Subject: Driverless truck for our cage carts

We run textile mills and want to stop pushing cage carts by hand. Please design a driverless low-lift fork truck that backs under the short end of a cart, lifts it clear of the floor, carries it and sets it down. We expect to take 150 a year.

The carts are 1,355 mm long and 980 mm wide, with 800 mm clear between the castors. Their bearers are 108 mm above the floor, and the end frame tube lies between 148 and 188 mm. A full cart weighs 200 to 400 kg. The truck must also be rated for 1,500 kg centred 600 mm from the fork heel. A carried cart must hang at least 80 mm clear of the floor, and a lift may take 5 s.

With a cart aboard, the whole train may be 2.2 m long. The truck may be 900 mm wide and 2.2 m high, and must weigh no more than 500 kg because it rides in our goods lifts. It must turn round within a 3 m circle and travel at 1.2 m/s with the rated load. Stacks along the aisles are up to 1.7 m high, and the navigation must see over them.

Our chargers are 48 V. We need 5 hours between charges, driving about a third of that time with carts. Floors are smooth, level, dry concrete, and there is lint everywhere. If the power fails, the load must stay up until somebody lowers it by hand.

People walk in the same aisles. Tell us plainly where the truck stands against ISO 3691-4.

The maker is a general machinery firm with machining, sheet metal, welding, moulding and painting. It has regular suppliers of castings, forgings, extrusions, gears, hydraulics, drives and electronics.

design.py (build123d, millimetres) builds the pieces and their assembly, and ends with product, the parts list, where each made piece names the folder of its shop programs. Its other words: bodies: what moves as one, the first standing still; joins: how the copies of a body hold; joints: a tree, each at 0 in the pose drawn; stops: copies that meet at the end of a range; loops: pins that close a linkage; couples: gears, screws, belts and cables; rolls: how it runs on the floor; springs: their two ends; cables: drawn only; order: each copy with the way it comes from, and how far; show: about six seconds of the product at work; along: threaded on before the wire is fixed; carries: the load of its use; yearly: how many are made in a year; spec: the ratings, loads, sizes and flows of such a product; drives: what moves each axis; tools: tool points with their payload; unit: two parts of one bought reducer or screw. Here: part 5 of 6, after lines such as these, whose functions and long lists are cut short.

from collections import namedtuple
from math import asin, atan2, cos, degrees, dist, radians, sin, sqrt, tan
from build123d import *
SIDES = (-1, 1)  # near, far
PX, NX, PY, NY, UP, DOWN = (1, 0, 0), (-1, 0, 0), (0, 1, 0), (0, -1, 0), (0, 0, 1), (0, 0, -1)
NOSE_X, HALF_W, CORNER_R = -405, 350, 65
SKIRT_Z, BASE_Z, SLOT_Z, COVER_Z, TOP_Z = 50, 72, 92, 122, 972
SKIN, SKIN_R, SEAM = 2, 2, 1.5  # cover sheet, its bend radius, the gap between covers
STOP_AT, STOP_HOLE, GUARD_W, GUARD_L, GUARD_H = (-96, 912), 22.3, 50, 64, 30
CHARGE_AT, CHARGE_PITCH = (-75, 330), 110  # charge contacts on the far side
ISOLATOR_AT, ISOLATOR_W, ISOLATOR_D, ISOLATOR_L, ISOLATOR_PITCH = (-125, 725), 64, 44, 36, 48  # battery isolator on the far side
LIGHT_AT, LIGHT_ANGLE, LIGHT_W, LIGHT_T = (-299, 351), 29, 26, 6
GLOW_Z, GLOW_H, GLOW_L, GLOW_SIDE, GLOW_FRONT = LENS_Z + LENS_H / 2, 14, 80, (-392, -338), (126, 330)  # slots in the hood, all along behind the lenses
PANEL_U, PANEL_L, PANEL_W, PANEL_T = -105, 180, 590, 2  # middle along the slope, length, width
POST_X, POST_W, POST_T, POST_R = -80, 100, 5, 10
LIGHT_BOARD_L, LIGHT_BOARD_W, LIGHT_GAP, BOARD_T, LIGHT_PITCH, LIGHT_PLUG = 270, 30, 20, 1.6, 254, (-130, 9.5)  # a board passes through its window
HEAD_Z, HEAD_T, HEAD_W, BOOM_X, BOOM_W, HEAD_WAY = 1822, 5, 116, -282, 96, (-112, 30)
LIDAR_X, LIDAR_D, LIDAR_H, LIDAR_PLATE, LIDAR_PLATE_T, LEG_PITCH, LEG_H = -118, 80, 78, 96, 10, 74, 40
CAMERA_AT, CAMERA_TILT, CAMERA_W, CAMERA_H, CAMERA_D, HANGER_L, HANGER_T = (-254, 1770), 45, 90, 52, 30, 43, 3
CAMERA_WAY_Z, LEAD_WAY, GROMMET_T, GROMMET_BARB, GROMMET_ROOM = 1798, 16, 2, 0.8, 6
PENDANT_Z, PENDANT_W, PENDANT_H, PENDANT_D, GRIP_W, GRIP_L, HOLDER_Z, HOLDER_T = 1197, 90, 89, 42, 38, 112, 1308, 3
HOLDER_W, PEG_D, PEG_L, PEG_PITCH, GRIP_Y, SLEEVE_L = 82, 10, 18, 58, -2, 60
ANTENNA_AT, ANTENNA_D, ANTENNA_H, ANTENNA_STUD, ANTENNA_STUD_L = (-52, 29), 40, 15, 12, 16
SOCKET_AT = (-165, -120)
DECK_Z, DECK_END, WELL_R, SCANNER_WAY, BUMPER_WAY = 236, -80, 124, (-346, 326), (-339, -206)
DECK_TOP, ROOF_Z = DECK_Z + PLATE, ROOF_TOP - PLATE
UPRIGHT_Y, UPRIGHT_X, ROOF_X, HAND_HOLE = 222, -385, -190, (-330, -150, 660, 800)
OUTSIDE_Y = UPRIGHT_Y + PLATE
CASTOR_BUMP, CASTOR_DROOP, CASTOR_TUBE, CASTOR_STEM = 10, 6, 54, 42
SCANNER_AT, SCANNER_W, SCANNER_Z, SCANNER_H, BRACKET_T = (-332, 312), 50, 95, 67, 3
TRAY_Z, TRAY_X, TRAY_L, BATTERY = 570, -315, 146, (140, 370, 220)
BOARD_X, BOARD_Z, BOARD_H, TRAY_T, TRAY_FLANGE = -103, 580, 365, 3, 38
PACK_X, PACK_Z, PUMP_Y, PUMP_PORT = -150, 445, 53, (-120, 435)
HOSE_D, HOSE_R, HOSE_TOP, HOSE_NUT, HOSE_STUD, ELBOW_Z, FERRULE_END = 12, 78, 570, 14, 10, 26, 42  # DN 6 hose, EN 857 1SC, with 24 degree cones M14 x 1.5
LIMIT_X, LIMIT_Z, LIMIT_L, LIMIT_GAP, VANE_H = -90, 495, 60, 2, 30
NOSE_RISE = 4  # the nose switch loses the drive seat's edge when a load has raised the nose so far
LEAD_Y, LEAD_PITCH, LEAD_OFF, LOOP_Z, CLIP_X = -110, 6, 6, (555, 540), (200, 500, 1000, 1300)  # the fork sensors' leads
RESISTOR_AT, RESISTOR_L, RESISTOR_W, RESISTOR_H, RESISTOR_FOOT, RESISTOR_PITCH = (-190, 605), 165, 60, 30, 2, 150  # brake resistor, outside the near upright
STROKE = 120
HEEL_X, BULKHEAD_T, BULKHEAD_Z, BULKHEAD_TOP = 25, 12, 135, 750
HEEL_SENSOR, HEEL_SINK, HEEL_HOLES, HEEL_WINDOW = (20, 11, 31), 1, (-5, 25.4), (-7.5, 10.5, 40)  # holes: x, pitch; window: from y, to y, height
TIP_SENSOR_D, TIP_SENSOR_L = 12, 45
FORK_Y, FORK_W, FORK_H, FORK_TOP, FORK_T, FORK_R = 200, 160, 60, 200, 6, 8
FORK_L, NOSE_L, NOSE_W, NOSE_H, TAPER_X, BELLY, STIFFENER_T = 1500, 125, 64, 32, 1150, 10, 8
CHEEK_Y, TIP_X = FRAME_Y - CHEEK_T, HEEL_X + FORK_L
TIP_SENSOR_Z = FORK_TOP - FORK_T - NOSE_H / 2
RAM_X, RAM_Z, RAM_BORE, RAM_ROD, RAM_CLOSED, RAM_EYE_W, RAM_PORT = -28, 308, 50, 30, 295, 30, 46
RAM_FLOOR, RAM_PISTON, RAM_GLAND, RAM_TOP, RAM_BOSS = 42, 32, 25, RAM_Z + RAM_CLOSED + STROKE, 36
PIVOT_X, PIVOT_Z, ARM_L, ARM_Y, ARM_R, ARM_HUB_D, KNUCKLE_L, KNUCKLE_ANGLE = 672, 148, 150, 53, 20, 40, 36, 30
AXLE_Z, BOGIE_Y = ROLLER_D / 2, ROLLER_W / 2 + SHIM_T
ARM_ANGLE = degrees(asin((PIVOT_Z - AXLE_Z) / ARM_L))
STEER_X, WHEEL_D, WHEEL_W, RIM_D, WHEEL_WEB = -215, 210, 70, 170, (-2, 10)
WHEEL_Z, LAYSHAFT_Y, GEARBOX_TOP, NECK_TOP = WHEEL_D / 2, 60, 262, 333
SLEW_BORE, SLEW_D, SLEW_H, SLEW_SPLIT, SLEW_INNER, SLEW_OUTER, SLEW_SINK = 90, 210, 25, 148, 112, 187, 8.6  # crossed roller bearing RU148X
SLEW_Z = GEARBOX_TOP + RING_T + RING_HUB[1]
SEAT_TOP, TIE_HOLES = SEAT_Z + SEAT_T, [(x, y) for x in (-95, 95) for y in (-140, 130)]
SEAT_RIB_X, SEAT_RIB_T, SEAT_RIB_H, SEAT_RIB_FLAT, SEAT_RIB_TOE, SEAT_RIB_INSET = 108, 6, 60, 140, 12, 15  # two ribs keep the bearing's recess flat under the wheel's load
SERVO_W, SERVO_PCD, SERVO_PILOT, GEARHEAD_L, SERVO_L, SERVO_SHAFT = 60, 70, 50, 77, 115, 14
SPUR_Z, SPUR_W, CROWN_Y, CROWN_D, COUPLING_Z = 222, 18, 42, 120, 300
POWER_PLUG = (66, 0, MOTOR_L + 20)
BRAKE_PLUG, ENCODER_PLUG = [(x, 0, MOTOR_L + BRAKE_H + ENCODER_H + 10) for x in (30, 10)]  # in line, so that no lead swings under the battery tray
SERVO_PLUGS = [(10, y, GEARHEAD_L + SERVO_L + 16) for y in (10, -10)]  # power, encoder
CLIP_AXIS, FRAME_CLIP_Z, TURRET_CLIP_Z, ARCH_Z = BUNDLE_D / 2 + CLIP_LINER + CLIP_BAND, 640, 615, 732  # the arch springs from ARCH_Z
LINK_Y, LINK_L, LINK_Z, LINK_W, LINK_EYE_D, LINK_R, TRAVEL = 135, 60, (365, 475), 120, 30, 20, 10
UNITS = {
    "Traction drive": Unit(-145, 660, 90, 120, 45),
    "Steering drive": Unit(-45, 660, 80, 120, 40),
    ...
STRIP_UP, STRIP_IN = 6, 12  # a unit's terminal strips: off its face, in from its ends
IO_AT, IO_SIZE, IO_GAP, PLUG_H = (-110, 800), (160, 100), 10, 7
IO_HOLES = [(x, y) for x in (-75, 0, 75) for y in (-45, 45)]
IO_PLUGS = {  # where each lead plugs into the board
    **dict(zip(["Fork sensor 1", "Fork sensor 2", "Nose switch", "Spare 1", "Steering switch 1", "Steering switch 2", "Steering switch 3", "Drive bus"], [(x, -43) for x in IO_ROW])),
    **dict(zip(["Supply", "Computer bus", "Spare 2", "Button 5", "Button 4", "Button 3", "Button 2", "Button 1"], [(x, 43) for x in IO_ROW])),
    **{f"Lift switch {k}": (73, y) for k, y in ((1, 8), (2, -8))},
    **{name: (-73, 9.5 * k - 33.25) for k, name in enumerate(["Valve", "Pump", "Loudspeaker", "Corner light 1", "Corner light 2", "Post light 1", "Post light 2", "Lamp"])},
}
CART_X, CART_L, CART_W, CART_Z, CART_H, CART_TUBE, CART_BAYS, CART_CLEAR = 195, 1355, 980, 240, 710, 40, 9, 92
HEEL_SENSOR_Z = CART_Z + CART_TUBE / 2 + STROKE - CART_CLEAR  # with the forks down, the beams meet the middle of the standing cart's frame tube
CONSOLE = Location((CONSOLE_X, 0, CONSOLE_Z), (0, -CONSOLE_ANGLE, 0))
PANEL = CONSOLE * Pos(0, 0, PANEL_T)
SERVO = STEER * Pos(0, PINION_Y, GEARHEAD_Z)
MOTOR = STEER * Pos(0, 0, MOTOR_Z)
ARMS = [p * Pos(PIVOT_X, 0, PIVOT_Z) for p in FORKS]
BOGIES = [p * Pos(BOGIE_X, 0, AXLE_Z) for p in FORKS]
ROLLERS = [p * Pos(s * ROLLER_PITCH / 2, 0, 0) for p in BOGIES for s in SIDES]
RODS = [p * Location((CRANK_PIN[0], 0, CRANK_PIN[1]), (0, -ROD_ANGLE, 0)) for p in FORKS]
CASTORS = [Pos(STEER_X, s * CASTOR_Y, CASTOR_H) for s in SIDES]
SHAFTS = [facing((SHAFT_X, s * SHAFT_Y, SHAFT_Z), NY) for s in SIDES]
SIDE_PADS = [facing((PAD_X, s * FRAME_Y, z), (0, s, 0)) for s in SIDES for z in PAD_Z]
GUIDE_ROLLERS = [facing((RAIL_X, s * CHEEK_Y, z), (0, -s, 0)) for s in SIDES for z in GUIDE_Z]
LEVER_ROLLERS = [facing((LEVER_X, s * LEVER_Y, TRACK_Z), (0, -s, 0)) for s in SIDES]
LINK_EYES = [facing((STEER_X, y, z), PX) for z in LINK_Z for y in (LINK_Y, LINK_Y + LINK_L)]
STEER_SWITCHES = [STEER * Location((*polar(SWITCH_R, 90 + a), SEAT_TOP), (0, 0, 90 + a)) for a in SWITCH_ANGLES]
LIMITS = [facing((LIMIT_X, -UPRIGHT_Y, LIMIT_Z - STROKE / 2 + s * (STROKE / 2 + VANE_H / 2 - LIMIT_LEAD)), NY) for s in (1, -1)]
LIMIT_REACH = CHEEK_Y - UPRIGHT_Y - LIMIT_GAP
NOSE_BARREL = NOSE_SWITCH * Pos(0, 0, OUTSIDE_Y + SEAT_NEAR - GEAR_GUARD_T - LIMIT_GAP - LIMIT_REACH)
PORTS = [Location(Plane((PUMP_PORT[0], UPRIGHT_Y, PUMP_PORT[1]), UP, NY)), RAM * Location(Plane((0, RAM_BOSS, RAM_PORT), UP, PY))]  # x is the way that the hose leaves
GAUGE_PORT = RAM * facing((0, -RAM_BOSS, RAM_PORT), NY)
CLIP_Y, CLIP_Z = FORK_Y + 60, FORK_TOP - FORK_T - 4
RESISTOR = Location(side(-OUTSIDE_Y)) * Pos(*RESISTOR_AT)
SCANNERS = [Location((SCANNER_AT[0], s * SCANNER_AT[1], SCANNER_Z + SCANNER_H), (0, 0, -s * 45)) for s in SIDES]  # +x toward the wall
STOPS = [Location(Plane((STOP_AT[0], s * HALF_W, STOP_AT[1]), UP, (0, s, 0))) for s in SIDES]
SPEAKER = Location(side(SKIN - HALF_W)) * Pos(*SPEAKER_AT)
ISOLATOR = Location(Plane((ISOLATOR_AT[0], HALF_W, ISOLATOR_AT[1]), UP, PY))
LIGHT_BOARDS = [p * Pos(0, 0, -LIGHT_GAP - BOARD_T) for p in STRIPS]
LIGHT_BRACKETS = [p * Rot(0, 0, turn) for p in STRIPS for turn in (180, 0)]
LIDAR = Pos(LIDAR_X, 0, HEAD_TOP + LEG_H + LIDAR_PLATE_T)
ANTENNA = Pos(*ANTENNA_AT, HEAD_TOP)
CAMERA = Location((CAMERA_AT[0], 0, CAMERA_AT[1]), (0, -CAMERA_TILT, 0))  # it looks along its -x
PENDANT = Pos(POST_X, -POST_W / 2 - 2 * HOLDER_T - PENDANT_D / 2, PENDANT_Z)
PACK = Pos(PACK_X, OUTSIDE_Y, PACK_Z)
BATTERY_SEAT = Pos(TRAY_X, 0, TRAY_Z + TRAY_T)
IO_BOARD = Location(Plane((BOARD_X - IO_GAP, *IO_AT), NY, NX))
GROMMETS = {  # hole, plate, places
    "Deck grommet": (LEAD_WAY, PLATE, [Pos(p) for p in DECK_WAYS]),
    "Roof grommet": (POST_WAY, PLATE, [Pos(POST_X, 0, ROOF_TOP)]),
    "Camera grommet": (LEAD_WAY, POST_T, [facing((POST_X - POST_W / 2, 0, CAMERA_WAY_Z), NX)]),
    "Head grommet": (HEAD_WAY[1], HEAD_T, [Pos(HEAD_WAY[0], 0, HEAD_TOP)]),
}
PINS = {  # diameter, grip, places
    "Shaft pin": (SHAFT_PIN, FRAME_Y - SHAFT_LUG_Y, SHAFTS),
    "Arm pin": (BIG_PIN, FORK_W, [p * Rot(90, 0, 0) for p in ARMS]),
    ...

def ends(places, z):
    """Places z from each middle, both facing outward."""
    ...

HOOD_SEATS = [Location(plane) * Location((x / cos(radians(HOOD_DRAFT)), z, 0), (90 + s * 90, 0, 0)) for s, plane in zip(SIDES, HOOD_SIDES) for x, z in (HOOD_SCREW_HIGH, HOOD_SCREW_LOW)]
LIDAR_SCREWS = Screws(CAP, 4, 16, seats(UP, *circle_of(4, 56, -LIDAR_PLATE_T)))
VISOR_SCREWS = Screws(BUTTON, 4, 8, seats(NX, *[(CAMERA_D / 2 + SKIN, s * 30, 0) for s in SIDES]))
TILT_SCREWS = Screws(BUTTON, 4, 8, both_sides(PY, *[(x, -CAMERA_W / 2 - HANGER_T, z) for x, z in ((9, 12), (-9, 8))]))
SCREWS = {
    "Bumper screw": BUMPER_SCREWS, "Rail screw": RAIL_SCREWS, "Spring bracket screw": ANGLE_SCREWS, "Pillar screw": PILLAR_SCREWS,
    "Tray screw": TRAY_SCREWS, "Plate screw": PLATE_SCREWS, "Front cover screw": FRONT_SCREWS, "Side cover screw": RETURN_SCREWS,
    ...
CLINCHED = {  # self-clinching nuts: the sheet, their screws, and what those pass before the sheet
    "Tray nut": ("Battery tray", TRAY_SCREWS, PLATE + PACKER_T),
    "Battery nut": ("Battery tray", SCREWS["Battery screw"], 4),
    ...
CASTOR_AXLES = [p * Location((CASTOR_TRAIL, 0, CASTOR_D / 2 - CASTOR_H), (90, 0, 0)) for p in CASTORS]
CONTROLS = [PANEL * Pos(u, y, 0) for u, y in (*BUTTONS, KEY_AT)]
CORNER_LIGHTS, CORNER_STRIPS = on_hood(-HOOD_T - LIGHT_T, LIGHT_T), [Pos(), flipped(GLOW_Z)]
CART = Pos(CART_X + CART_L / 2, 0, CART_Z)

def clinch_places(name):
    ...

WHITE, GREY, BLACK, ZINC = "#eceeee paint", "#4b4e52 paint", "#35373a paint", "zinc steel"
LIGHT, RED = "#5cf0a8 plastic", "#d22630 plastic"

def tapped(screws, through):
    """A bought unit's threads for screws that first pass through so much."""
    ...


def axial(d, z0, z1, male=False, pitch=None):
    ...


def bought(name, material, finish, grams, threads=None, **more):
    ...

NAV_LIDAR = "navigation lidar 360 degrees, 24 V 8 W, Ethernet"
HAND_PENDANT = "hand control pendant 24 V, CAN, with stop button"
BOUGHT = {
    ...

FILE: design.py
    "Lidar leg": bought("hexagon stand-off M5 x 40, male-female", "steel", "blackened steel", 16, axial(5, 0, -HEAD_T, True) + axial(5, LEG_H, LEG_H - 10)),
    "Lidar": bought(NAV_LIDAR, "aluminium", "#3a3536 paint", 420, tapped(LIDAR_SCREWS, LIDAR_PLATE_T)),
    "Lidar window": bought(NAV_LIDAR, "PC", "#a3162f plastic", 120),
    "Warning lamp": bought("LED warning lamp 24 V 3 W, red", "PC", RED, 90),
    "Antenna": bought("dome antenna 40 x 15, 2.4 and 5 GHz, stud M12 x 1, with its coaxial lead", "ABS", "black plastic", 45, axial(ANTENNA_STUD, 0, -ANTENNA_STUD_L, True)),
    "Antenna nut": {"bought": "ISO4035 M12x1"},
    "Camera": bought("depth camera 24 V 5 W, 80 x 60 degrees, Ethernet", "aluminium", "#a9a7a6 paint", 220, tapped(VISOR_SCREWS, SKIN) + tapped(TILT_SCREWS, SKIN)),
    "Pendant": bought(HAND_PENDANT, "ABS", "#f58a30 plastic", 260),
    "Pendant face": bought(HAND_PENDANT, "ABS", "#e4e4df plastic", 20),
    "Pendant key": bought(HAND_PENDANT, "ABS", "black plastic", 3),
    "Pendant sleeve": bought(HAND_PENDANT, "rubber", "black rubber", 10),
    "Pendant stop": bought(HAND_PENDANT, "ABS", RED, 8),
    **{name: bought(f"push-in rubber grommet for a {hole} mm hole, {plate} mm panel", "rubber", "black rubber", hole // 4, flexible=True) for name, (hole, plate, _) in GROMMETS.items()},
    "Cart": bought("cage cart 1355 x 980 on four castors", "stainless steel tube", "#d5d5d2 paint", 45000, prop=True),
    **{name: {"bought": f"{s.standard} M{s.d}x{s.length}", "finish": ZINC} for name, s in SCREWS.items()},
}


def some(name, *numbers):
    return [f"{name}-{n}" for n in numbers]


def upto(name, count):
    return some(name, *range(1, count + 1))


def share(name, each, k):
    """The copies of the k-th set, where each set has so many."""
    return some(name, *range((k - 1) * each + 1, k * each + 1))


def ones(*names):
    return [f"{name}-1" for name in names]


def screws_of(*names):
    return [copy for name in names for copy in upto(name, len(SCREWS[name].seats))]


def pinned(name, k):
    """A pin with its two shim packs and circlips."""
    return [f"{name} pin-{k}", *share(f"{name} pin shim", 2, k), *share(f"{name} circlip", 2, k)]


def joined(how, first, others):
    return [[copy, first, how] for copy in others]


PAIR, FOUR = (1, 2), (1, 2, 3, 4)
BODIES = {
    "frame": [],
    "forks": [
        *ones("Bulkhead", "Heel rib", "Cylinder rod", "Slit shield", "Access plug"), *[c for name in ("Cheek", "Cylinder lug", "Shaft lug", "Fork", "Fork nose", "Eye block", "Eye bolt") for c in upto(name, 2)],
        *[c for name in ("Fork stiffener", "Track roller stud", "Stud washer", "Stud nut", "Side pad", "Pad nut") for c in upto(name, 4)],
        *[c for name in ("Fork sensor", "Sensor nut", "Heel sensor", "Heel bracket") for c in upto(name, 2)], *screws_of("Shield screw", "Sensor screw", "Heel bracket screw"),
        "Lead clamp-2", *some("Clamp screw", 3, 4), *upto("Lead clip", 8), *pinned("Cylinder", 2), *[c for name in ("Shaft", "Arm") for k in PAIR for c in pinned(name, k)],
    ],
    **{f"cross shaft {k}": [f"Cross shaft-{k}", f"Lever-{k}", *share("Crank", 2, k), *share("Shaft bush", 2, k), f"Track roller stud-{k + 4}", f"Stud nut-{k + 4}", *pinned("Crank", k)] for k in PAIR},
    **{f"guide roller {k}": [f"Track roller-{k}"] for k in FOUR},
    **{f"lever roller {k}": [f"Track roller-{k + 4}"] for k in PAIR},
    **{f"rod {k}": [f"{name}-{k}" for name in ("Push rod", "Rod end", "Jam nut", "Rod bush")] for k in PAIR},
    **{f"arm {k}": [f"Arm hub-{k}", *share("Arm cheek", 2, k), *share("Knuckle", 2, k), *share("Arm bush", 4, k), *pinned("Knuckle", k)] for k in PAIR},
    **{f"bogie {k}": [c for name, each in (("Bogie plate", 2), ("Bogie stub", 2), ("Roller axle", 2), ("Roller bearing inner", 4), ("Shim", 4), ("Axle set screw", 4)) for c in share(name, each, k)] for k in PAIR},
    **{f"roller {k}": [f"Roller core-{k}", f"Roller tread-{k}", *share("Roller bearing outer", 2, k)] for k in FOUR},
    **{f"castor stem {k}": [f"Castor stem-{k}"] for k in PAIR},
    **{f"castor {k}": [f"Castor fork-{k}"] for k in PAIR},
    **{f"castor wheel {k}": [f"Castor wheel-{k}"] for k in PAIR},
    **{name: [f"Link web-{k}", *share("Link eye", 2, k), *share("Link bush", 4, k), *share("Link shim", 4, k)] for k, name in zip(PAIR, ("lower link", "upper link"))},
    "seat": [
        *ones("Drive seat", "Seat web", "Gearhead mount", "Slewing outer ring", "Gearhead case", "Steering motor"), *[c for name in ("Seat lug", "Seat rib", "Steering stop", "Gear guard", "Spring pillar", "Pillar washer") for c in upto(name, 2)],
        *upto("Steering switch", 3), *screws_of("Outer ring screw", "Gearhead screw", "Steering motor screw", "Switch screw", "Pillar screw", "End stop screw", "Guard screw"), *pinned("Link", 1), *pinned("Link", 3),
    ],
    "turret": [
        *ones("Slewing inner ring", "Ring gear", "Gearbox case", "Motor adapter", "Adapter dowel", "Traction motor", "Traction stator", "Traction brake", "Traction encoder"),
        *screws_of("Inner ring screw", "Adapter screw", "Motor screw", "Lead stay screw"), "Lead stay-1", "Loop clip-2", "Loop clip liner-2", "Clip screw-2",
    ],
    "pinion": ones("Pinion", "Gearhead output", "Pinion washer", "Pinion screw"),
    "steering rotor": ones("Steering rotor", "Gearhead input"),
    "drive wheel": [*ones("Drive tyre", "Drive wheel hub", "Gearbox output"), *screws_of("Wheel screw")],
    "layshaft": ones("Gearbox layshaft"),
    "traction rotor": ones("Traction rotor", "Gearbox input"),
    "cart": ones("Cart"),
}

JOINS = [  # welds are MAG: fillets with a throat of 4 to 5 on plate, filled bevels at the arm hubs
    *joined("weld", "Base plate-1", ones("Skirt", "Well wall")),
    *joined("weld", "Well wall-1", [*upto("Rib", 2), *upto("Castor shelf", 2)]),
    *joined("weld", "Deck-1", ["Well wall-1", *upto("Rib", 2), *upto("Upright", 2)]),
    *[join for k in PAIR for join in joined("weld", f"Upright-{k}", [*upto("Cross beam", 2), f"Hood stay-{k}", f"Back stay-{k}", "Roof-1"])],
    *[[f"Castor shelf-{k}", f"Rib-{k}", "weld"] for k in PAIR],
    *joined("weld", "Upright-2", upto("Frame lug", 2)),
    *joined("weld", "Bulkhead-1", [*upto("Cheek", 2), *upto("Cylinder lug", 2), *upto("Shaft lug", 2), "Heel rib-1", *upto("Eye block", 2), *upto("Fork", 2)]),
    *joined("weld", "Heel rib-1", upto("Shaft lug", 2)),
    *[[f"Eye block-{k}", f"Cheek-{k}", "weld"] for k in PAIR],
    *[join for k in PAIR for join in joined("weld", f"Fork-{k}", [*share("Fork stiffener", 2, k), f"Fork nose-{k}", f"Cheek-{k}"])],
    *[join for k in PAIR for join in joined("weld", f"Cross shaft-{k}", [f"Lever-{k}", *share("Crank", 2, k)])],
    *[join for k in PAIR for join in joined("press", f"Cross shaft-{k}", share("Shaft bush", 2, k))],
    *[[f"Rod bush-{k}", f"Push rod-{k}", "press"] for k in PAIR],
    *[join for k in PAIR for join in joined("weld", f"Arm hub-{k}", [*share("Arm cheek", 2, k), *share("Knuckle", 2, k)])],
    *[[f"Arm bush-{4 * k + end + at_end}", f"Arm cheek-{2 * k + end}", "press"] for k in (0, 1) for end in PAIR for at_end in (0, 2)],
    *[[f"Bogie stub-{k}", f"Bogie plate-{k}", "weld"] for k in FOUR],
    *[join for k in FOUR for join in joined("press", f"Roller core-{k}", share("Roller bearing outer", 2, k))],
    *joined("weld", "Drive seat-1", [*upto("Seat rib", 2), *upto("Seat lug", 2), *ones("Seat web", "Gearhead mount")]),
    *joined("weld", "Seat web-1", upto("Seat lug", 2)),
    ["Adapter dowel-1", "Gearbox case-1", "press"],
    *joined("press", "Roof-1", upto("Post dowel", 2)),
    *[join for k in PAIR for join in joined("press", f"Upright-{k}", share("Rail dowel", 2, k))],
    *[join for name, (sheet, screws, _) in CLINCHED.items() for join in joined("press", f"{sheet}-1", upto(name, len(screws.seats)))],
    *[join for k in PAIR for join in joined("glue", f"Fork-{k}", share("Lead clip", 4, k))],
    *[join for k in PAIR for join in joined("weld", f"Link web-{k}", share("Link eye", 2, k))],
    *[join for k in FOUR for join in joined("press", f"Link eye-{k}", share("Link bush", 2, k))],
    ["Post-1", "Post flange-1", "weld"],
    *[join for k in PAIR for join in joined("glue", f"Post lens-{k}", share("Light bracket", 2, k))],
    ["Head cap-1", "Head plate-1", "weld"],
    *joined("glue", "Hood-1", [*ones("Near lens", "Far lens"), *upto("Grille", 2), *upto("Reflector", 2), *upto("Corner light", 2), *upto("Corner strip", 2), *upto("Panel backing", 2)]),
    *joined("snap", "Deck-1", upto("Deck grommet", 3)),
    *[[f"{name} grommet-1", plate, "snap"] for name, plate in (("Roof", "Roof-1"), ("Camera", "Post-1"), ("Head", "Head plate-1"))],
    ["Access plug-1", "Bulkhead-1", "snap"],
    ["Pendant-1", "Pendant holder-1", "rests"],
]


def hinge(name, on, moves, point, axis, span=None, **more):
    return {"name": name, "type": "hinge", "on": on, "moves": moves, "at": list(point), "axis": list(axis), **({"range": span} if span else {}), **more}


def lift_pose(drop):
    """Angle by which the roller arms have risen when the forks are lowered by drop."""
    return ARM_ANGLE - degrees(asin((PIVOT_Z - drop - AXLE_Z) / ARM_L))


LINK_SWING = degrees(asin(TRAVEL / LINK_L))

JOINTS = [
    {"name": "lift", "type": "slide", "on": "frame", "moves": "forks", "at": [RAM_X, 0, RAM_TOP], "axis": list(UP), "range": [-STROKE, 0]},
    *[hinge(f"cross shaft {k}", "forks", f"cross shaft {k}", p.position, PY) for k, p in zip(PAIR, SHAFTS)],
    *[hinge(f"guide roller {k}", "forks", f"guide roller {k}", p.position, PY) for k, p in zip(FOUR, GUIDE_ROLLERS)],
    *[hinge(f"lever roller {k}", f"cross shaft {k}", f"lever roller {k}", p.position, PY) for k, p in zip(PAIR, LEVER_ROLLERS)],
    *[hinge(f"rod {k}", f"cross shaft {k}", f"rod {k}", p.position, PY) for k, p in zip(PAIR, RODS)],
    *[hinge(f"arm {k}", "forks", f"arm {k}", p.position, PY) for k, p in zip(PAIR, ARMS)],
    *[hinge(f"bogie {k}", f"arm {k}", f"bogie {k}", p.position, PY, [-10, 60], holds_by="load") for k, p in zip(PAIR, BOGIES)],  # no stop ends this range: the floor levels a bogie
    *[hinge(f"roller {k}", f"bogie {(k + 1) // 2}", f"roller {k}", p.position, PY) for k, p in zip(FOUR, ROLLERS)],
    *[{"name": f"castor spring {k}", "type": "slide", "on": "frame", "moves": f"castor stem {k}", "at": list(p.position), "axis": list(UP), "range": [-CASTOR_DROOP, CASTOR_BUMP]} for k, p in zip(PAIR, CASTORS)],
    *[hinge(f"castor {k}", f"castor stem {k}", f"castor {k}", p.position, UP) for k, p in zip(PAIR, CASTORS)],
    *[hinge(f"castor wheel {k}", f"castor {k}", f"castor wheel {k}", p.position, PY) for k, p in zip(PAIR, CASTOR_AXLES)],
    hinge("suspension", "frame", "lower link", LINK_EYES[1].position, NX, [-LINK_SWING, LINK_SWING]),
    hinge("seat pivot", "lower link", "seat", LINK_EYES[0].position, PX, [-LINK_SWING, LINK_SWING]),
    hinge("upper link", "frame", "upper link", LINK_EYES[3].position, PX, [-LINK_SWING, LINK_SWING]),
    hinge("steering", "seat", "turret", (STEER_X, 0, SLEW_Z + SLEW_H / 2), UP, [-90, 90]),
    hinge("pinion", "seat", "pinion", SERVO.position, UP),
    hinge("steering rotor", "seat", "steering rotor", (SERVO * Pos(0, 0, GEARHEAD_L)).position, UP),
    hinge("traction", "turret", "drive wheel", (STEER_X, 0, WHEEL_Z), PY),
    hinge("layshaft", "turret", "layshaft", (STEER_X, LAYSHAFT_Y, SPUR_Z), UP),
    hinge("traction rotor", "turret", "traction rotor", MOTOR.position, UP),
    {"name": "cart", "type": "slide", "on": "forks", "moves": "cart", "at": list(CART.position), "axis": list(UP), "range": [0, STROKE - CART_CLEAR], "loose": True},  # it only rests on the forks, and stays on the floor as they sink
]


def put(copies, way=None, travel=60, **more):
    return {"put": [copies] if isinstance(copies, str) else copies, **({"from": list(way), "travel": travel} if way else {}), **more}


def group(name, *steps):
    return {"group": name, "steps": list(steps)}


def along_own_axis(copies, places, travel):
    """One step for each direction in which the copies' own z points."""
    ways = {}
    for copy, place in zip(copies, places):
        ways.setdefault(tuple(round(v, 6) for v in place.z_axis.direction), []).append(copy)
    return [put(batch, way, travel) for way, batch in ways.items()]


def screw_in(name, *numbers):
    screws = SCREWS[name]
    numbers = numbers or range(1, len(screws.seats) + 1)
    return along_own_axis(some(name, *numbers), [screws.seats[n - 1] for n in numbers], screws.length + 2)


def pin_in(name, k, turn=0, run=8):
    _, grip, places = PINS[f"{name} pin"]
    place = places[k - 1]
    keepers = [step for keeper, travel in (("pin shim", 8), ("circlip", 5)) for step in along_own_axis(share(f"{name} {keeper}", 2, k), ends([place], 0), travel)]
    return [*along_own_axis([f"{name} pin-{k}"], [place * Rot(turn, 0, 0)], grip + run), *keepers]


def clinch_in(piece):
    return [step for name, (sheet, screws, _) in CLINCHED.items() if sheet == piece for step in along_own_axis(upto(name, len(screws.seats)), clinch_places(name), 3)]


def from_both(copies, travel, ways=(NY, PY)):
    """The first copy from the near side, the second from the far side."""
    return [put(copy, way, travel) for copy, way in zip(copies, ways)]


def arm_steps(k):
    """A roller arm with its bogie."""
    plates, stubs, wheels = share("Bogie plate", 2, k), share("Bogie stub", 2, k), (2 * k - 1, 2 * k)
    return [
        *[group(f"bogie side {n}", put(plate), put(stub, way, 10)) for n, plate, stub, way in zip(wheels, plates, stubs, (NY, PY))],
        *[group(f"roller {n}", put([f"Roller core-{n}", f"Roller tread-{n}"]), *[put([f"Roller bearing outer-{b}", f"Roller bearing inner-{b}"], way, 16) for b, way in ((2 * n - 1, NY), (2 * n, PY))]) for n in wheels],
        group(
            f"arm {k}", put(f"Arm hub-{k}"), *from_both(share("Knuckle", 2, k), 45),
            *from_both(share("Arm cheek", 2, k), 20), *from_both([some("Arm bush", 4 * k - n, 4 * k - n - 2) for n in (1, 0)], 14),
            *from_both([f"@bogie side {n}" for n in wheels], 20, (PY, NY)),
            *[step for n in wheels for step in (put(f"@roller {n}", DOWN, 80), put(share("Shim", 2, n), DOWN, 50), put(f"Roller axle-{n}", NY, 110))],
            *screw_in("Axle set screw", *range(4 * k - 3, 4 * k + 1)), put(f"@rod {k}", UP, 40), *pin_in("Knuckle", k),
        ),
    ]


CONSOLE_UP = tuple(CONSOLE.z_axis.direction)
ORDER = [
    group(
        "drive frame", put("Well wall-1"), put("Base plate-1", DOWN), put("Skirt-1", DOWN), put(upto("Castor shelf", 2), UP, 120), put(upto("Rib", 2), UP, 130), put("Deck-1", UP),
        put("Upright-2", UP), put(upto("Frame lug", 2), NY), put("Upright-1", UP), put("Cross beam-1", PX, 60), put("Cross beam-2", PX, 60),
        *from_both(upto("Hood stay", 2), 30), *from_both(upto("Back stay", 2), 30), put("Roof-1", UP),
    ),
    *[group(f"fork {k}", put(f"Fork-{k}"), put(share("Fork stiffener", 2, k), DOWN), put(f"Fork nose-{k}", DOWN), put(share("Lead clip", 4, k), DOWN)) for k in PAIR],
    *[group(
        f"cross shaft {k}", put(f"Cross shaft-{k}"), put(f"Lever-{k}", (0, -s, 0), 30), put(f"Crank-{k + 1}", (0, s, 0), 90), put(f"Crank-{3 * k - 2}", (0, s, 0), 60),
        *from_both(share("Shaft bush", 2, k), 32),
    ) for k, s in zip(PAIR, SIDES)],
    *[group(f"rod {k}", put(f"Rod end-{k}"), put(f"Jam nut-{k}", tuple(RODS[0].x_axis.direction), 40), put(f"Push rod-{k}", tuple(RODS[0].x_axis.direction), 30), put(f"Rod bush-{k}", NY, 28)) for k in PAIR],
    *arm_steps(1), *arm_steps(2),
    *[group(f"heel sensor {k}", put(f"Heel bracket-{k}"), put(f"Heel sensor-{k}", NY, 10), *screw_in("Sensor screw", 2 * k - 1, 2 * k)) for k in PAIR],
    group(
        "fork frame", put("Bulkhead-1"), *from_both(upto("Cheek", 2), 30), put(upto("Eye block", 2), UP, 25), put([*upto("Cylinder lug", 2), *upto("Shaft lug", 2)], NX), put("Heel rib-1", NX, 90), put(["@fork 1", "@fork 2"], PX),
        put(upto("Fork sensor", 2), PX, TIP_SENSOR_L + 2), put(upto("Sensor nut", 2), NX, TIP_SENSOR_L), put(["@heel sensor 1", "@heel sensor 2"], NX, 20), *screw_in("Heel bracket screw"),
        put(upto("Eye bolt", 2), UP, 15), put("Lead clamp-2", NX), *screw_in("Clamp screw", 3, 4),
        *from_both([[f"{name}-{n}" for name in ("Track roller stud", "Track roller") for n in (k, k + 1)] for k in (1, 3)], 35, (PY, NY)),
        *[step for name in ("Stud washer", "Stud nut") for step in from_both([share(name, 2, k) for k in PAIR], 20)],
        put(["@cross shaft 1", "@cross shaft 2"], NX, 100), *pin_in("Shaft", 1), *pin_in("Shaft", 2, 180),
        put(["@arm 1", "@arm 2"], DOWN, 80), *pin_in("Crank", 1, run=70), *pin_in("Crank", 2, 180, run=70), *pin_in("Arm", 1), *pin_in("Arm", 2, 180),
        put(upto("Guide rail", 2), UP, 500),
    ),
    *[group(f"link {k}", put(f"Link web-{k}"), *from_both(share("Link eye", 2, k), 20), *from_both([some("Link bush", 4 * k - n, 4 * k - n - 2) for n in (1, 0)], 22, (PX, NX))) for k in PAIR],
    group(
        "drive unit", put("Drive seat-1"), put(upto("Seat rib", 2), UP), put(upto("Seat lug", 2), UP), put("Seat web-1", UP, 200), put("Gearhead mount-1", DOWN), put(upto("Steering stop", 2), UP, 15), *screw_in("End stop screw"),
        put(upto("Steering switch", 3), UP), *screw_in("Switch screw"),
        put(ones("Gearhead case", "Gearhead output", "Gearhead input"), UP, 70), *screw_in("Gearhead screw"), put(ones("Steering motor", "Steering rotor"), UP), *screw_in("Steering motor screw"),
        put("Pinion-1", DOWN, 40), put("Pinion washer-1", DOWN, 5), *screw_in("Pinion screw"), put(ones("Slewing outer ring", "Slewing inner ring"), DOWN), *screw_in("Outer ring screw"),
        put("Ring gear-1", DOWN), put(ones("Gearbox case", "Gearbox input", "Gearbox layshaft", "Gearbox output"), DOWN, 90), *screw_in("Inner ring screw"),
        put(ones("Drive wheel hub", "Drive tyre"), NY, 50), *screw_in("Wheel screw"), put("Adapter dowel-1", UP, 12), put("Motor adapter-1", UP), *screw_in("Adapter screw"),
        put(ones("Traction motor", "Traction stator", "Traction rotor", "Traction brake", "Traction encoder"), UP), *screw_in("Motor screw"),
        *from_both(upto("Gear guard", 2), 125, (NX, PX)), *screw_in("Guard screw"), put(upto("Spring pillar", 2), UP), put(upto("Suspension spring", 2), UP, 130),
    ),
    group(
        "electronics", put("Electronics plate-1"), *clinch_in("Electronics plate"), put([*ones(*UNITS), "Lead clamp-1"], NX), *screw_in("Unit screw"), *screw_in("Clamp screw", 1, 2),
        put(upto("IO standoff", len(IO_HOLES)), NX, 8), put("IO board-1", NX), *screw_in("IO board screw"),
    ),
    group("battery tray", put("Battery tray-1"), *clinch_in("Battery tray")),
    *[group(f"scanner {k}", put(f"Scanner bracket-{k}"), put([f"Scanner-{k}", f"Scanner window-{k}"], DOWN), *screw_in("Scanner screw", 2 * k - 1, 2 * k)) for k in PAIR],
    group("power pack", put("Pump manifold-1"), put("Pump motor-1", UP), put("Oil tank-1", DOWN), *screw_in("Pump screw")),
    group("near cover", put("Near cover-1"), put("Loudspeaker-1", PY), *screw_in("Speaker screw"), put(share("Lock nut", 4, 2), PY, 8)),
    group("far cover", put("Far cover-1"), put(["Charge block-1", *upto("Charge pad", 2)], PY), *screw_in("Contact screw"), put("Battery isolator-1", PY), *screw_in("Isolator screw")),
    group(
        "top cover", put("Top cover-1"), *from_both(upto("Stop guard", 2), 20), *from_both([[f"Stop body-{k}", f"Stop head-{k}"] for k in PAIR], 50),
        *from_both(upto("Stop nut", 2), 15, (PY, NY)), *from_both(upto("Stop contacts", 2), 15, (PY, NY)),
    ),
    group("lidar", put("Lidar plate-1"), put(ones("Lidar", "Lidar window"), UP), *screw_in("Lidar screw")),
    group("camera", put("Camera-1"), put("Camera visor-1", tuple(CAMERA.x_axis.direction), 70), *screw_in("Visor screw")),
    group(
        "head", put("Head cap-1"), put("Head plate-1", UP), put("Head grommet-1", UP, 12), put("Antenna-1", UP, 20), put("Antenna nut-1", DOWN, 12),
        put(upto("Lidar leg", 4), UP, 8), put("@lidar", UP), *screw_in("Leg screw"), put("Warning lamp-1", UP), *screw_in("Lamp screw"),
        put("Camera hanger-1", DOWN), *screw_in("Hanger screw"), put("@camera", DOWN), *screw_in("Tilt screw"),
    ),
    group(
        "post", put("Post flange-1"), put("Post-1", UP),
        *[put(f"Light bracket-{k}", path=[list(p.x_axis.direction * -40), list(p.z_axis.direction * 35)]) for k, p in zip(FOUR, LIGHT_BRACKETS)], *screw_in("Strip screw"),
        *from_both(upto("Light board", 2), 30), *screw_in("Light board screw"), *from_both(upto("Post lens", 2), 10),
        put("Camera grommet-1", NX, 12), put("Pendant holder-1", NY), *screw_in("Holder screw"),
    ),
    group(
        "console", put("Console panel-1"), put(["Display-1", *upto("Push button", 6), "Key switch-1"], CONSOLE_UP, 40), *screw_in("Display screw"),
        put([*upto("Button nut", 7), *share("Lock nut", 4, 1)], [-v for v in CONSOLE_UP], 35),
    ),
    group(
        "hood", put("Hood-1"), put(upto("Panel backing", 2), [-v for v in CONSOLE_UP], 12), put("@console", CONSOLE_UP), *screw_in("Panel screw"),
        put(upto("Corner strip", 2), PX, 260), *from_both([[f"Grille-{k}", f"Corner light-{k}"] for k in PAIR], 20, (PY, NY)), *from_both(upto("Reflector", 2), 20), put(ones("Near lens", "Far lens"), NX, 160),
    ),
    put("@drive frame"), put([*upto("Deck grommet", 3), "Roof grommet-1"], UP, 20), put("Bumper-1", NX, 420), *screw_in("Bumper screw"),
    put("@power pack", PY, 160), *screw_in("Pack screw"), put("Brake resistor-1", NY), *screw_in("Resistor screw"),
    put("@fork frame", PX, 300), *[put([f"Track roller stud-{n}", f"Track roller-{n}"], path=[[0, -s * 70, 0], [0, 0, -200]]) for n, s in zip((5, 6), SIDES)],
    *[put(f"Stud nut-{n}", path=[[0, s * 20, 0], [0, 0, -200]]) for n, s in zip((5, 6), SIDES)],
    *[put(share(name, each, k), path=[[0, -s * 80, 0], [-360, 0, 0]]) for name, each in (("Rail dowel", 2), ("Rail screw", 4)) for k, s in zip(PAIR, SIDES)],
    *[step for name in ("Side pad", "Pad nut") for step in along_own_axis(upto(name, 4), SIDE_PADS, 20)],
    put(ones("Cylinder barrel", "Cylinder rod"), path=[[0, 0, 45], [-400, 0, 0]]), *pin_in("Cylinder", 1), *pin_in("Cylinder", 2), put("Access plug-1", PX, 16),
    put("Slit shield-1", path=[[0, 0, 10], [80, 0, 0]]), *screw_in("Shield screw"), put(upto("Lift switch", 2), PY, 45), put(upto("Switch nut", 2), PY, 22),
    put("Pressure sensor-1", NY, 10), put("Hose elbow-1", path=[[0, -60, 0], [-400, 0, 0]]), put("Hose elbow-2", path=[[0, 12, 0], [-480, 0, 0]]),
    put("@drive unit", path=[[0, 0, 260], [-330, 0, 0]]),
    put("Lift switch-3", NY, 45), put("Switch nut-3", NY, 38),
    *[step for k in PAIR for step in (put(f"@link {k}", UP, 200), put(share("Link shim", 4, k), UP, 200), *pin_in("Link", 2 * k - 1), *pin_in("Link", 2 * k))],
    put(upto("Spring bracket", 2), path=[[0, 0, 130], [-300, 0, 0]]), *screw_in("Spring bracket screw"), put(upto("Pillar washer", 2), path=[[0, 0, 120], [-300, 0, 0]]),
    put(screws_of("Pillar screw"), path=[[0, 0, 200], [-300, 0, 0]]),
    *[put([f"Castor {part}-{k}" for part in ("plate", "stem", "spring", "fork", "wheel")], DOWN, 180) for k in PAIR], put(screws_of("Castor screw"), DOWN, 100),
    *[put(f"@scanner {k}", tuple(-p.x_axis.direction), 70) for k, p in zip(PAIR, SCANNERS)], *screw_in("Bracket screw"),
    put(upto("Post dowel", 2), UP, 12), put("@post", UP), *screw_in("Post screw"),
    put("@electronics", NX, 320), put(share("Mount shim", 4, 2), NX, 30), *screw_in("Plate screw"),
    put("Lead stay-1", NX, 200), *screw_in("Lead stay screw"), *from_both([[f"Loop clip-{k}", f"Loop clip liner-{k}"] for k in PAIR], 10, (PY, NY)), *screw_in("Clip screw"),
    put("@battery tray", NX, 200), put(share("Mount shim", 4, 1), DOWN, 30), *screw_in("Tray screw"),
    put("Battery-1", NX, 200), *screw_in("Battery screw"),
    put("Back cover-1", path=[[2, 0, 0], [0, 0, 400]]), *screw_in("Back cover screw"),
    *from_both(["@near cover", "@far cover"], 360), *screw_in("Front cover screw"), *screw_in("Side cover screw"),
    put("@top cover", NX, 410), *screw_in("Top cover screw"), put("Pendant socket-1", UP, 25), put("@head", UP, 80), *screw_in("Cap screw"),
    put("@hood", NX, 270), *[step for name in ("Hood sleeve", "Hood washer") for step in along_own_axis(upto(name, 4), HOOD_SEATS, 5)], *screw_in("Hood screw"),
    put([*ones("Pendant", "Pendant face", "Pendant stop", "Pendant sleeve"), *upto("Pendant key", 2)], path=[[0, 0, PEG_L + 2], [0, -80, 0]]),
    put("Cart-1", UP, 100),
]


def lowered(drop, seconds):
    return {"move": {"lift": -drop, "bogie 1": lift_pose(drop), "bogie 2": lift_pose(drop), "cart": max(0, drop - CART_CLEAR)}, "seconds": seconds, "steady": True}


def steered(angle, seconds):
    return {"move": {"steering": angle}, "seconds": seconds}


def laid(body, corners, radius):
    """Points and headings of a cable that is tied along straight runs, with rounded corners."""
    points = [Vector(p) for p in corners]
    ways = [(b - a).normalized() for a, b in zip(points, points[1:])]
    through = [(points[0], ways[0])]
    for corner, before, after in zip(points[1:], ways, ways[1:]):
        reach = radius * tan(radians(before.get_angle(after) / 2))
        through += [(corner - before * reach, before), (corner + after * reach, after)]
    return [[body, list(point), list(way)] for point, way in [*through, (points[-1], ways[-1])]]


def cable(d, colour, *corners, bend=3.5, **moving):
    """It starts on the frame; where it goes on to a moving body, it hangs free between the two runs."""
    runs = {"frame": corners, **moving}
    return {"d": d, "finish": f"{colour} rubber", "through": [point for body, run in runs.items() for point in laid(body, run, bend * d)]}


def spot(place, x=0, y=0, z=0):
    return tuple((place * Pos(x, y, z)).position)


def terminal(name, edge, along, lane):
    """A terminal on a unit's upper (1) or lower (-1) strip, and the corner in front of it."""
    unit = UNITS[name]
    y, z = unit.y + along, unit.z + edge * (unit.h / 2 - STRIP_IN)
    return [(BOARD_X - unit.d - STRIP_UP, y, z), (lane, y, z)]


def plug(name, lane):
    x, y, z = spot(IO_BOARD, *IO_PLUGS[name], BOARD_T + PLUG_H)
    return [(x, y, z), (lane, y, z)]


def link(d, colour, start, end):
    return cable(d, colour, *start, *end[::-1])


def outward(s, x, z):
    """Through the hand hole of an upright."""
    return [(x, s * (UPRIGHT_Y - 25), z), (x, s * RISER_Y, z)]


def battery_lead(x, y, z):
    x, y, top = spot(BATTERY_SEAT, x, y, BATTERY[2] + 16)
    return [(x, y, z), (x, y, top)]


def up_the_post(lane, x, y, top):
    return [(lane, y, ROOF_Z - 6.5), (x, y, ROOF_Z - 6.5), (x, y, top)]


def console_lead(start, z, place, depth):
    """A bight over the battery lets the hood come forward far enough to unplug it."""
    lane, y, _ = start[-1]
    return [*start, (lane, y, z), (BIGHT_X, y, z), (BIGHT_X, y, z + 36), spot(place, z=-depth - 35), spot(place, z=-depth)]


def isolator_lead(up, lane, top):
    """From the isolator's back, in through the hand hole and up."""
    x, y, z = spot(ISOLATOR, up, 0, -ISOLATOR_L)
    return [(x, y, z), (x, RISER_Y + 6, z), (lane, RISER_Y + 6, z), (lane, UPRIGHT_Y - 20, z), (lane, UPRIGHT_Y - 20, top)]


def traction_lead(d, colour, start, in_bundle, knee, socket):
    """Up through the frame's clip, over the arch, and down through the turret's clip to its plug; in_bundle is its place in that clip."""
    x, y = STEER_X + in_bundle[0], in_bundle[1]
    riser, (plug_x, plug_y, plug_z) = CLIP_AXIS - UPRIGHT_Y - y, spot(MOTOR, *socket)
    turret = [(x, y, ARCH_Z), (x, y, TURRET_CLIP_Z - 25), (plug_x, plug_y, knee), (plug_x, plug_y, plug_z)]
    return cable(d, colour, *start, (x, riser, start[-1][2] - 25), (x, riser, ARCH_Z), turret=turret)


def steering_lead(d, colour, along, lane, socket):
    start = terminal("Steering drive", -1, along, lane)
    return cable(d, colour, *start, (lane, start[1][1] - 35, 612), seat=[spot(SERVO, *socket[:2], socket[2] + 5), spot(SERVO, *socket)])


def switch_lead(k, *corners):
    start, y = plug(f"Steering switch {k}", -170), -104 + 6 * k
    return cable(3, "grey", *start, (-170, start[1][1], 560), (-150, y, 545), seat=[(SWITCH_LANES[1], y, 440), (SWITCH_LANES[1], y, SWITCH_Z), *corners], bend=3)


def fork_lead(k, start, *corners):
    """A loop that hangs between the two lead clamps takes up the lift."""
    x, y, z = BOARD_X - LEAD_OFF, LEAD_Y + (k - 2.5) * LEAD_PITCH, 560 + 5 * k
    return cable(3, "grey", *start, (*start[-1][:2], 583), (x, y, 583), (x, y, 470), forks=[(HEEL_LANE, y, 525), (HEEL_LANE, y, z), (HEEL_LANE, corners[0][1], z), *corners])


def tip_lead(s):
    y, edge, z = s * FORK_Y, s * CLIP_Y, CLIP_Z
    return [(HEEL_LANE, y + s * 35, z), (45, y + s * 35, z), (110, edge, z), (TIP_X - NOSE_L - 20, edge, z), (TIP_X - TIP_SENSOR_L - 20, y, TIP_SENSOR_Z), (TIP_X - TIP_SENSOR_L, y, TIP_SENSOR_Z)]


RISER_Y, SWITCH_Z, HEEL_LANE, BIGHT_X = OUTSIDE_Y + 22, SEAT_TOP + 4, HEEL_X - BULKHEAD_T - LEAD_OFF, -388
SWITCH_LANES = [STEER_X + s * (SEAT_RIB_X - 3) for s in SIDES]  # along the inside of the seat's ribs
FERRULES, GAUGE_PLUG = [spot(port, FERRULE_END, 0, ELBOW_Z) for port in PORTS], spot(Pos(0, 0, 7) * GAUGE_PORT, z=43)

# 48 V, battery, 70 A, 120 A peak (51 A drawn with all at their ratings, 103 A at their peaks): isolator, slow fuse 63 A, main contactor,
#     then both servo drives and, through its own contactor, the pump motor (21 A); 16 mm2 up to the traction drive, else 6 mm2.
#     Fuse 5 A, key switch, converter; from the key switch a resistor also precharges the drives, and the main contactor closes only after that.
#     The charge contacts feed the battery's own charge port, 40 A, which is dead until the truck has docked.
# 24 V, converter, 8 A (6.5 A drawn at most): safety controller with scanners and pendant, computer, network switch with lidar, camera and display,
#     wireless client (its antenna stands on the head), IO board, and both servo drives for their logic, the brake and the pressure sensor.
# 3.3 V, regulator on the IO board, 0.5 A: its controller and CAN driver.
# Traction motor (20 A, 60 A peak), steering motor (6 A, 18 A peak) and their encoders: a lead each from their drive.
#     Each encoder's signals are looped on, as they come, from the drive's socket to the safety controller.
#     The three leads in the arch are rated for 180 degrees of twist a metre.
# Braking: the traction drive returns up to 2.2 kW to the battery. When that is full, cut off or tripped, the drive's chopper holds the link
#     at 60 V through the brake resistor, 1.5 ohm (40 A, 2.4 kW); a stop with the rated load puts 1.8 kJ into it.
# Brake (0.8 A): from the traction drive through a two-pole output of the safety controller, so that either can let it fall in.
#     Its microswitch comes back in the same lead: no torque is given unless the brake shuts when its supply is cut, and at every start
#     the drive pulls against the shut brake to prove it.
# Safety controller: inputs for both stop buttons, the pendant's, the bumper, both scanners, both fork tip sensors and the reset (the sixth button);
#     Ethernet tells the computer what has tripped. By speed and steering angle it picks the scanners' fields, and forks first it allows 0.3 m/s.
#     On a trip the drive first slows the truck, at 2 m/s2 or what the tyre holds; at standstill, or at once if it fails to slow,
#     the controller takes the torque off both drives, cuts the brake's supply and shuts the lowering valve.
#     Every trip, a scanner's too, drops the pump contactor at once: its coil is fed through the controller, which reads its mirror contact.
#     The stop buttons and the bumper also drop the main contactor until the reset is pressed, by a delayed output: at standstill, or after 2 s.
#     The scanners are obstacle scanners; the controller watches their pulsed ready outputs, but their part of the chain doesn't reach PL d.
# CAN, from the computer: battery, pendant (its keys drive, steer and lift), IO board, both drives and the pressure sensor.
#     The computer and the pressure sensor are the two ends of the bus, and each closes it with 120 ohm.
# IO board: inputs for three steering switches, two lift switches, the nose switch, two heel sensors and five buttons, and two to spare;
#     outputs for the pump contactor and lowering valve (both through the safety controller), loudspeaker, corner lights, post lights and warning lamp. No fan.
# Each 48 V lead is one core, every other cable has several; the leads' plugs and the ties along fixed runs are left out
CABLES = [
    # 48 V
    cable(8, "red", *isolator_lead(12, -228, 850), *battery_lead(51, 140, 850)),
    cable(8, "red", *isolator_lead(-12, -202, 818), *terminal("Fuse block", 1, -15, -202)[::-1]),
    cable(8, "black", *terminal("Fuse block", 1, -35, -178), (-208, 120, 850), *battery_lead(51, 120, 850)),
    link(8, "red", terminal("Fuse block", -1, -35, -200), terminal("Main contactor", 1, 2, -200)),
    link(8, "red", terminal("Main contactor", -1, -11, -194), terminal("Traction drive", 1, 33, -194)),
    link(8, "black", terminal("Fuse block", -1, -23, -234), terminal("Traction drive", 1, 21, -234)),
    link(6, "red", terminal("Main contactor", -1, 0, -180), terminal("Steering drive", 1, 29, -180)),
    link(6, "black", terminal("Fuse block", -1, -13, -236), terminal("Steering drive", 1, 19, -236)),
    link(7, "red", terminal("Main contactor", -1, 11, -192), terminal("Pump contactor", 1, 0, -192)),
    cable(7, "red", *terminal("Pump contactor", -1, 0, -200), (-200, UNITS["Pump contactor"].y, 700), (-200, 281, 700), (PACK_X, 281, 700), spot(PACK, 0, PUMP_Y - 6, 195)),
    cable(7, "black", *(start := terminal("Fuse block", -1, 8, -212)), (*start[1][:2], 712), (-212, 293, 712), (PACK_X, 293, 712), spot(PACK, 0, PUMP_Y + 6, 195)),
    cable(4, "red", *console_lead(terminal("Fuse block", 1, 20, -202), 870, CONTROLS[-1] * Pos(0, 4, 0), 30)),
    cable(4, "red", *console_lead([*terminal("Converter", -1, -12, -188), (-188, 30, 660), (-200, 64, 680)], 870, CONTROLS[-1] * Pos(0, -4, 0), 30)),
    link(4, "black", terminal("Fuse block", -1, -3, -198), terminal("Converter", -1, 22, -198)),
    cable(3, "red", *terminal("Converter", -1, -22, -156), (-156, 30, 650), (-174, 80, 665), (-174, 136, 665), (-174, 136, 642), terminal("Precharge resistor", -1, 0, -174)[0]),
    link(3, "red", terminal("Precharge resistor", 1, 0, -172), terminal("Pump contactor", 1, -12, -172)),
    *[cable(7, colour, (x, HALF_W - 14, CHARGE_AT[1]), (x, 306, CHARGE_AT[1]), (x, 306, z), (-218, 306, z), (-218, 205, z), (-218, 205, z + 110), *battery_lead(34, y, z + 110))
      for colour, x, y, z in (("red", CHARGE_AT[0] - 7, 140, 760), ("black", CHARGE_AT[0] + 7, 120, 772))],
    # 24 V
    link(6, "grey", terminal("Converter", 1, -22, -198), plug("Supply", -198)),
    link(5, "grey", terminal("Converter", 1, -11, -198), terminal("Computer", -1, 68, -198)),
    link(5, "grey", terminal("Converter", 1, 0, -184), terminal("Safety controller", -1, 28, -184)),
    link(5, "grey", terminal("Converter", 1, 11, -194), terminal("Network switch", -1, 13, -194)),
    link(4, "grey", terminal("Converter", 1, 22, -228), terminal("Wireless client", -1, -25, -228)),
    cable(4, "grey", *terminal("Converter", -1, 5, -164), (-164, 13, 592), *terminal("Steering drive", -1, 29, -164)[::-1]),
    cable(4, "grey", *terminal("Steering drive", -1, -29, -170), (-170, -105, 592), *terminal("Traction drive", -1, 18, -170)[::-1]),
    # motors
    traction_lead(9, "orange", terminal("Traction drive", -1, 30, STEER_X + 3), (3, 0), 556, POWER_PLUG),
    traction_lead(6, "green", terminal("Traction drive", -1, -5, STEER_X - 14), (-4.5, 0), 562, ENCODER_PLUG),
    link(5, "black", terminal("Traction drive", 1, 8, -182), terminal("Safety controller", -1, -28, -182)),
    traction_lead(5, "black", [*terminal("Safety controller", -1, -17, -184), (-184, -100, 660), (-192, -185, 600)], (-2, 4.7), 561, BRAKE_PLUG),
    cable(7, "white", *(start := terminal("Traction drive", -1, -20, -188)), (*start[1][:2], 690), (-188, -OUTSIDE_Y - RESISTOR_H / 2, 690), spot(RESISTOR, 10, RESISTOR_W / 2, RESISTOR_H / 2)),
    steering_lead(7, "orange", 10, -236, SERVO_PLUGS[0]),
    steering_lead(5, "green", -15, -224, SERVO_PLUGS[1]),
    # CAN, Ethernet and the antenna
    link(4, "purple", terminal("Computer", -1, 40, -176), plug("Computer bus", -176)),
    link(4, "purple", plug("Drive bus", -172), terminal("Traction drive", 1, -18, -172)),
    link(4, "purple", terminal("Traction drive", 1, -5, -236), terminal("Steering drive", 1, -25, -236)),
    cable(4, "purple", *terminal("Steering drive", -1, -3, -164), (-164, -58, 590), (-130, -68, 590), (-116, -68, 570), (*GAUGE_PLUG[:2], 570), GAUGE_PLUG, bend=3),
    cable(4, "purple", *terminal("Computer", -1, 55, -210), *battery_lead(42, 100, 882)),
    cable(4, "purple", *terminal("Computer", -1, -14, -180), (-180, SOCKET_AT[1] - 4, 912), (SOCKET_AT[0], SOCKET_AT[1] - 4, 935), (SOCKET_AT[0], SOCKET_AT[1] - 4, TOP_Z - 20)),
    link(5, "blue", terminal("Computer", 1, 65, -178), terminal("Network switch", 1, -40, -178)),
    link(5, "blue", terminal("Network switch", 1, 40, -162), terminal("Wireless client", 1, -25, -162)),
    link(5, "blue", terminal("Network switch", -1, 28, -174), terminal("Safety controller", 1, 17, -174)),
    cable(5, "blue", *console_lead(terminal("Network switch", -1, 0, -215), 920, PANEL * Pos(PANEL_U, 0, 0), 28)),
    cable(5, "black", *terminal("Network switch", -1, -34, -170), *up_the_post(-170, -85, 6, 1740), (-106, 6, 1780), (-106, 6, 1845), (-4, 0, 1845), (-4, 0, 1886), spot(LIDAR, LIDAR_D / 2 + 55, 0, 9)),
    cable(5, "black", *terminal("Network switch", -1, -43, -178), *up_the_post(-178, -78, -3, CAMERA_WAY_Z), (-142, 0, CAMERA_WAY_Z), (-162, 0, HEAD_Z - 5), spot(CAMERA, 66), spot(CAMERA, CAMERA_D / 2)),
    cable(5, "black", *(start := terminal("Wireless client", 1, 25, -160)), (*start[1][:2], ROOF_Z - 6.5), (-68, 150, ROOF_Z - 6.5), (-68, 2, ROOF_Z - 6.5), (-68, 2, 1700),
          spot(ANTENNA, z=-60), spot(ANTENNA, z=-ANTENNA_STUD_L), bend=3),
    # safety circuit
    link(4, "yellow", terminal("Safety controller", -1, 45, -178), terminal("Main contactor", 1, -12, -178)),
    link(4, "yellow", terminal("Safety controller", -1, -50, -180), terminal("Traction drive", 1, -33, -180)),
    link(4, "yellow", terminal("Safety controller", -1, -6, -170), terminal("Steering drive", 1, -5, -170)),
    link(4, "green", terminal("Safety controller", -1, -39, -174), terminal("Traction drive", -1, -33, -174)),
    link(4, "green", terminal("Safety controller", -1, 6, -170), terminal("Steering drive", 1, 7, -170)),
    *[cable(5, "yellow", *terminal("Safety controller", 1, s * 50, -182), *outward(s, -182, 780), (STOP_AT[0], s * 278, 830), spot(stop, z=-72), spot(stop, z=-47)) for s, stop in zip(SIDES, STOPS)],
    *[cable(6, "black", *terminal("Safety controller", 1, s * 39, -236), *outward(s, -236, 740), (-290, s * RISER_Y, 660), (-290, s * RISER_Y, 330), (SCANNER_WAY[0], s * SCANNER_WAY[1], 280),
            (SCANNER_WAY[0], s * SCANNER_WAY[1], SCANNER_Z + SCANNER_H)) for s in SIDES],
    cable(4, "black", *terminal("Safety controller", 1, -28, -190), (-190, -16, 808), (-190, BUMPER_WAY[1], 760), (-170, BUMPER_WAY[1], 660), (-170, BUMPER_WAY[1], 520), (*BUMPER_WAY, 520), (*BUMPER_WAY, SKIRT_Z + 12),
          (-380, BUMPER_WAY[1], SKIRT_Z + 12), (-380, 0, SKIRT_Z + 12), (NOSE_X, 0, SKIRT_Z + 12)),
    cable(5, "black", *terminal("Safety controller", 1, -17, -222), (-222, SOCKET_AT[1] + 4, 865), (SOCKET_AT[0], SOCKET_AT[1] + 4, 930), (SOCKET_AT[0], SOCKET_AT[1] + 4, TOP_Z - 20)),
    cable(3, "yellow", *console_lead(terminal("Safety controller", 1, 28, -182), 890, CONTROLS[5], 30)),
    *[fork_lead(k + 2, [*terminal("Safety controller", 1, s * 6, lane), (lane, y, 745)], *tip_lead(s)) for k, s, lane, y in zip(PAIR, SIDES, (-202, -228), (-95, -89))],
    cable(7, "black", spot(PENDANT, 0, GRIP_Y, -GRIP_L - SLEEVE_L), (POST_X, -79, 1002), (-25, -250, 984), (28, -320, 975), (30, -338, 835), (12, -285, 835), (10, -283, 965), (18, -335, 965),
          (20, -346, 850), (21, -296, 850), (20, -292, 995), (-40, -235, 1010), (-130, -140, 1060), (*SOCKET_AT, 1085), (*SOCKET_AT, TOP_Z + 74), bend=3),
    # inputs
    switch_lead(1, (SWITCH_LANES[1], -20, SWITCH_Z), spot(STEER_SWITCHES[0], 15, 0, 4)),
    switch_lead(2, (SWITCH_LANES[1], 92, SWITCH_Z), spot(STEER_SWITCHES[1], 8, -6, 4)),
    switch_lead(3, (SWITCH_LANES[0], -86, SWITCH_Z), (SWITCH_LANES[0], -20, SWITCH_Z), spot(STEER_SWITCHES[2], 15, 0, 4)),
    *[cable(4, "grey", *plug(f"Lift switch {k}", x), (x, -177, 540 + 10 * k), (LIMIT_X + 10 * k - 10, -177, 540 + 10 * k), spot(place, z=-45), spot(place, z=LIMIT_REACH - LIMIT_L)) for k, x, place in zip(PAIR, (-176, -172), LIMITS)],
    *[fork_lead(k, plug(f"Fork sensor {k}", -212), (HEEL_LANE, s * FORK_Y, HEEL_SENSOR_Z + HEEL_SENSOR[2] / 2)) for k, s in zip(PAIR, SIDES)],
    *[cable(3, "grey", *console_lead(plug(f"Button {k}", -178), 890, place, 30)) for k, place in enumerate(CONTROLS[:5], 1)],
    cable(3, "grey", *plug("Nose switch", -188), (-188, -197, 708), (-188, -285, 708), (-212, -285, 708), (-282, -285, 650), (-282, -285, SEAT_TOP - NOSE_RISE),
          spot(NOSE_BARREL, z=LIMIT_REACH - LIMIT_L - 16.5), spot(NOSE_BARREL, z=LIMIT_REACH - LIMIT_L)),
    # outputs
    link(4, "white", plug("Pump", -192), terminal("Safety controller", 1, 0, -192)),
    link(4, "yellow", terminal("Safety controller", -1, 50, -174), terminal("Pump contactor", 1, 13, -174)),

    link(4, "white", plug("Valve", -230), terminal("Safety controller", -1, 17, -230)),
    cable(4, "white", *terminal("Safety controller", -1, 39, -188), *outward(1, -188, 680), (-208, 306, 620), spot(PACK, -58, 72, 5)),
    cable(4, "white", *plug("Loudspeaker", -200), (-200, -195, 700), (-200, -290, 700), spot(SPEAKER, z=-58), spot(SPEAKER, z=-36)),
    *[cable(4, "white", *plug(f"Corner light {k}", -188), *outward(s, -188, 725), (-282, s * RISER_Y, 645), (-282, s * RISER_Y, 290), (-300, s * 295, 290), (-300, s * 295, LIGHT_AT[1]), spot(place, *LIGHT_AT, 3 + s * 3))
      for k, s, place in zip(PAIR, SIDES, CORNER_LIGHTS)],
    *[cable(4, "white", spot(place, -318, 340, 3 + s * 3), (-318, s * 312, 340), (-350, s * 312, GLOW_Z), (-350, s * 330.5, GLOW_Z)) for s, place in zip(SIDES, CORNER_LIGHTS)],
    *[cable(4, "white", *plug(f"Post light {k}", x), (x, -20, 860), *up_the_post(x, -78, s * 12.5, 1300), spot(board, LIGHT_PLUG[0] - 30, LIGHT_PLUG[1], 4), spot(board, LIGHT_PLUG[0] - 4, LIGHT_PLUG[1], 4))
      for k, s, x, board in zip(PAIR, SIDES, (-192, -186), LIGHT_BOARDS)],
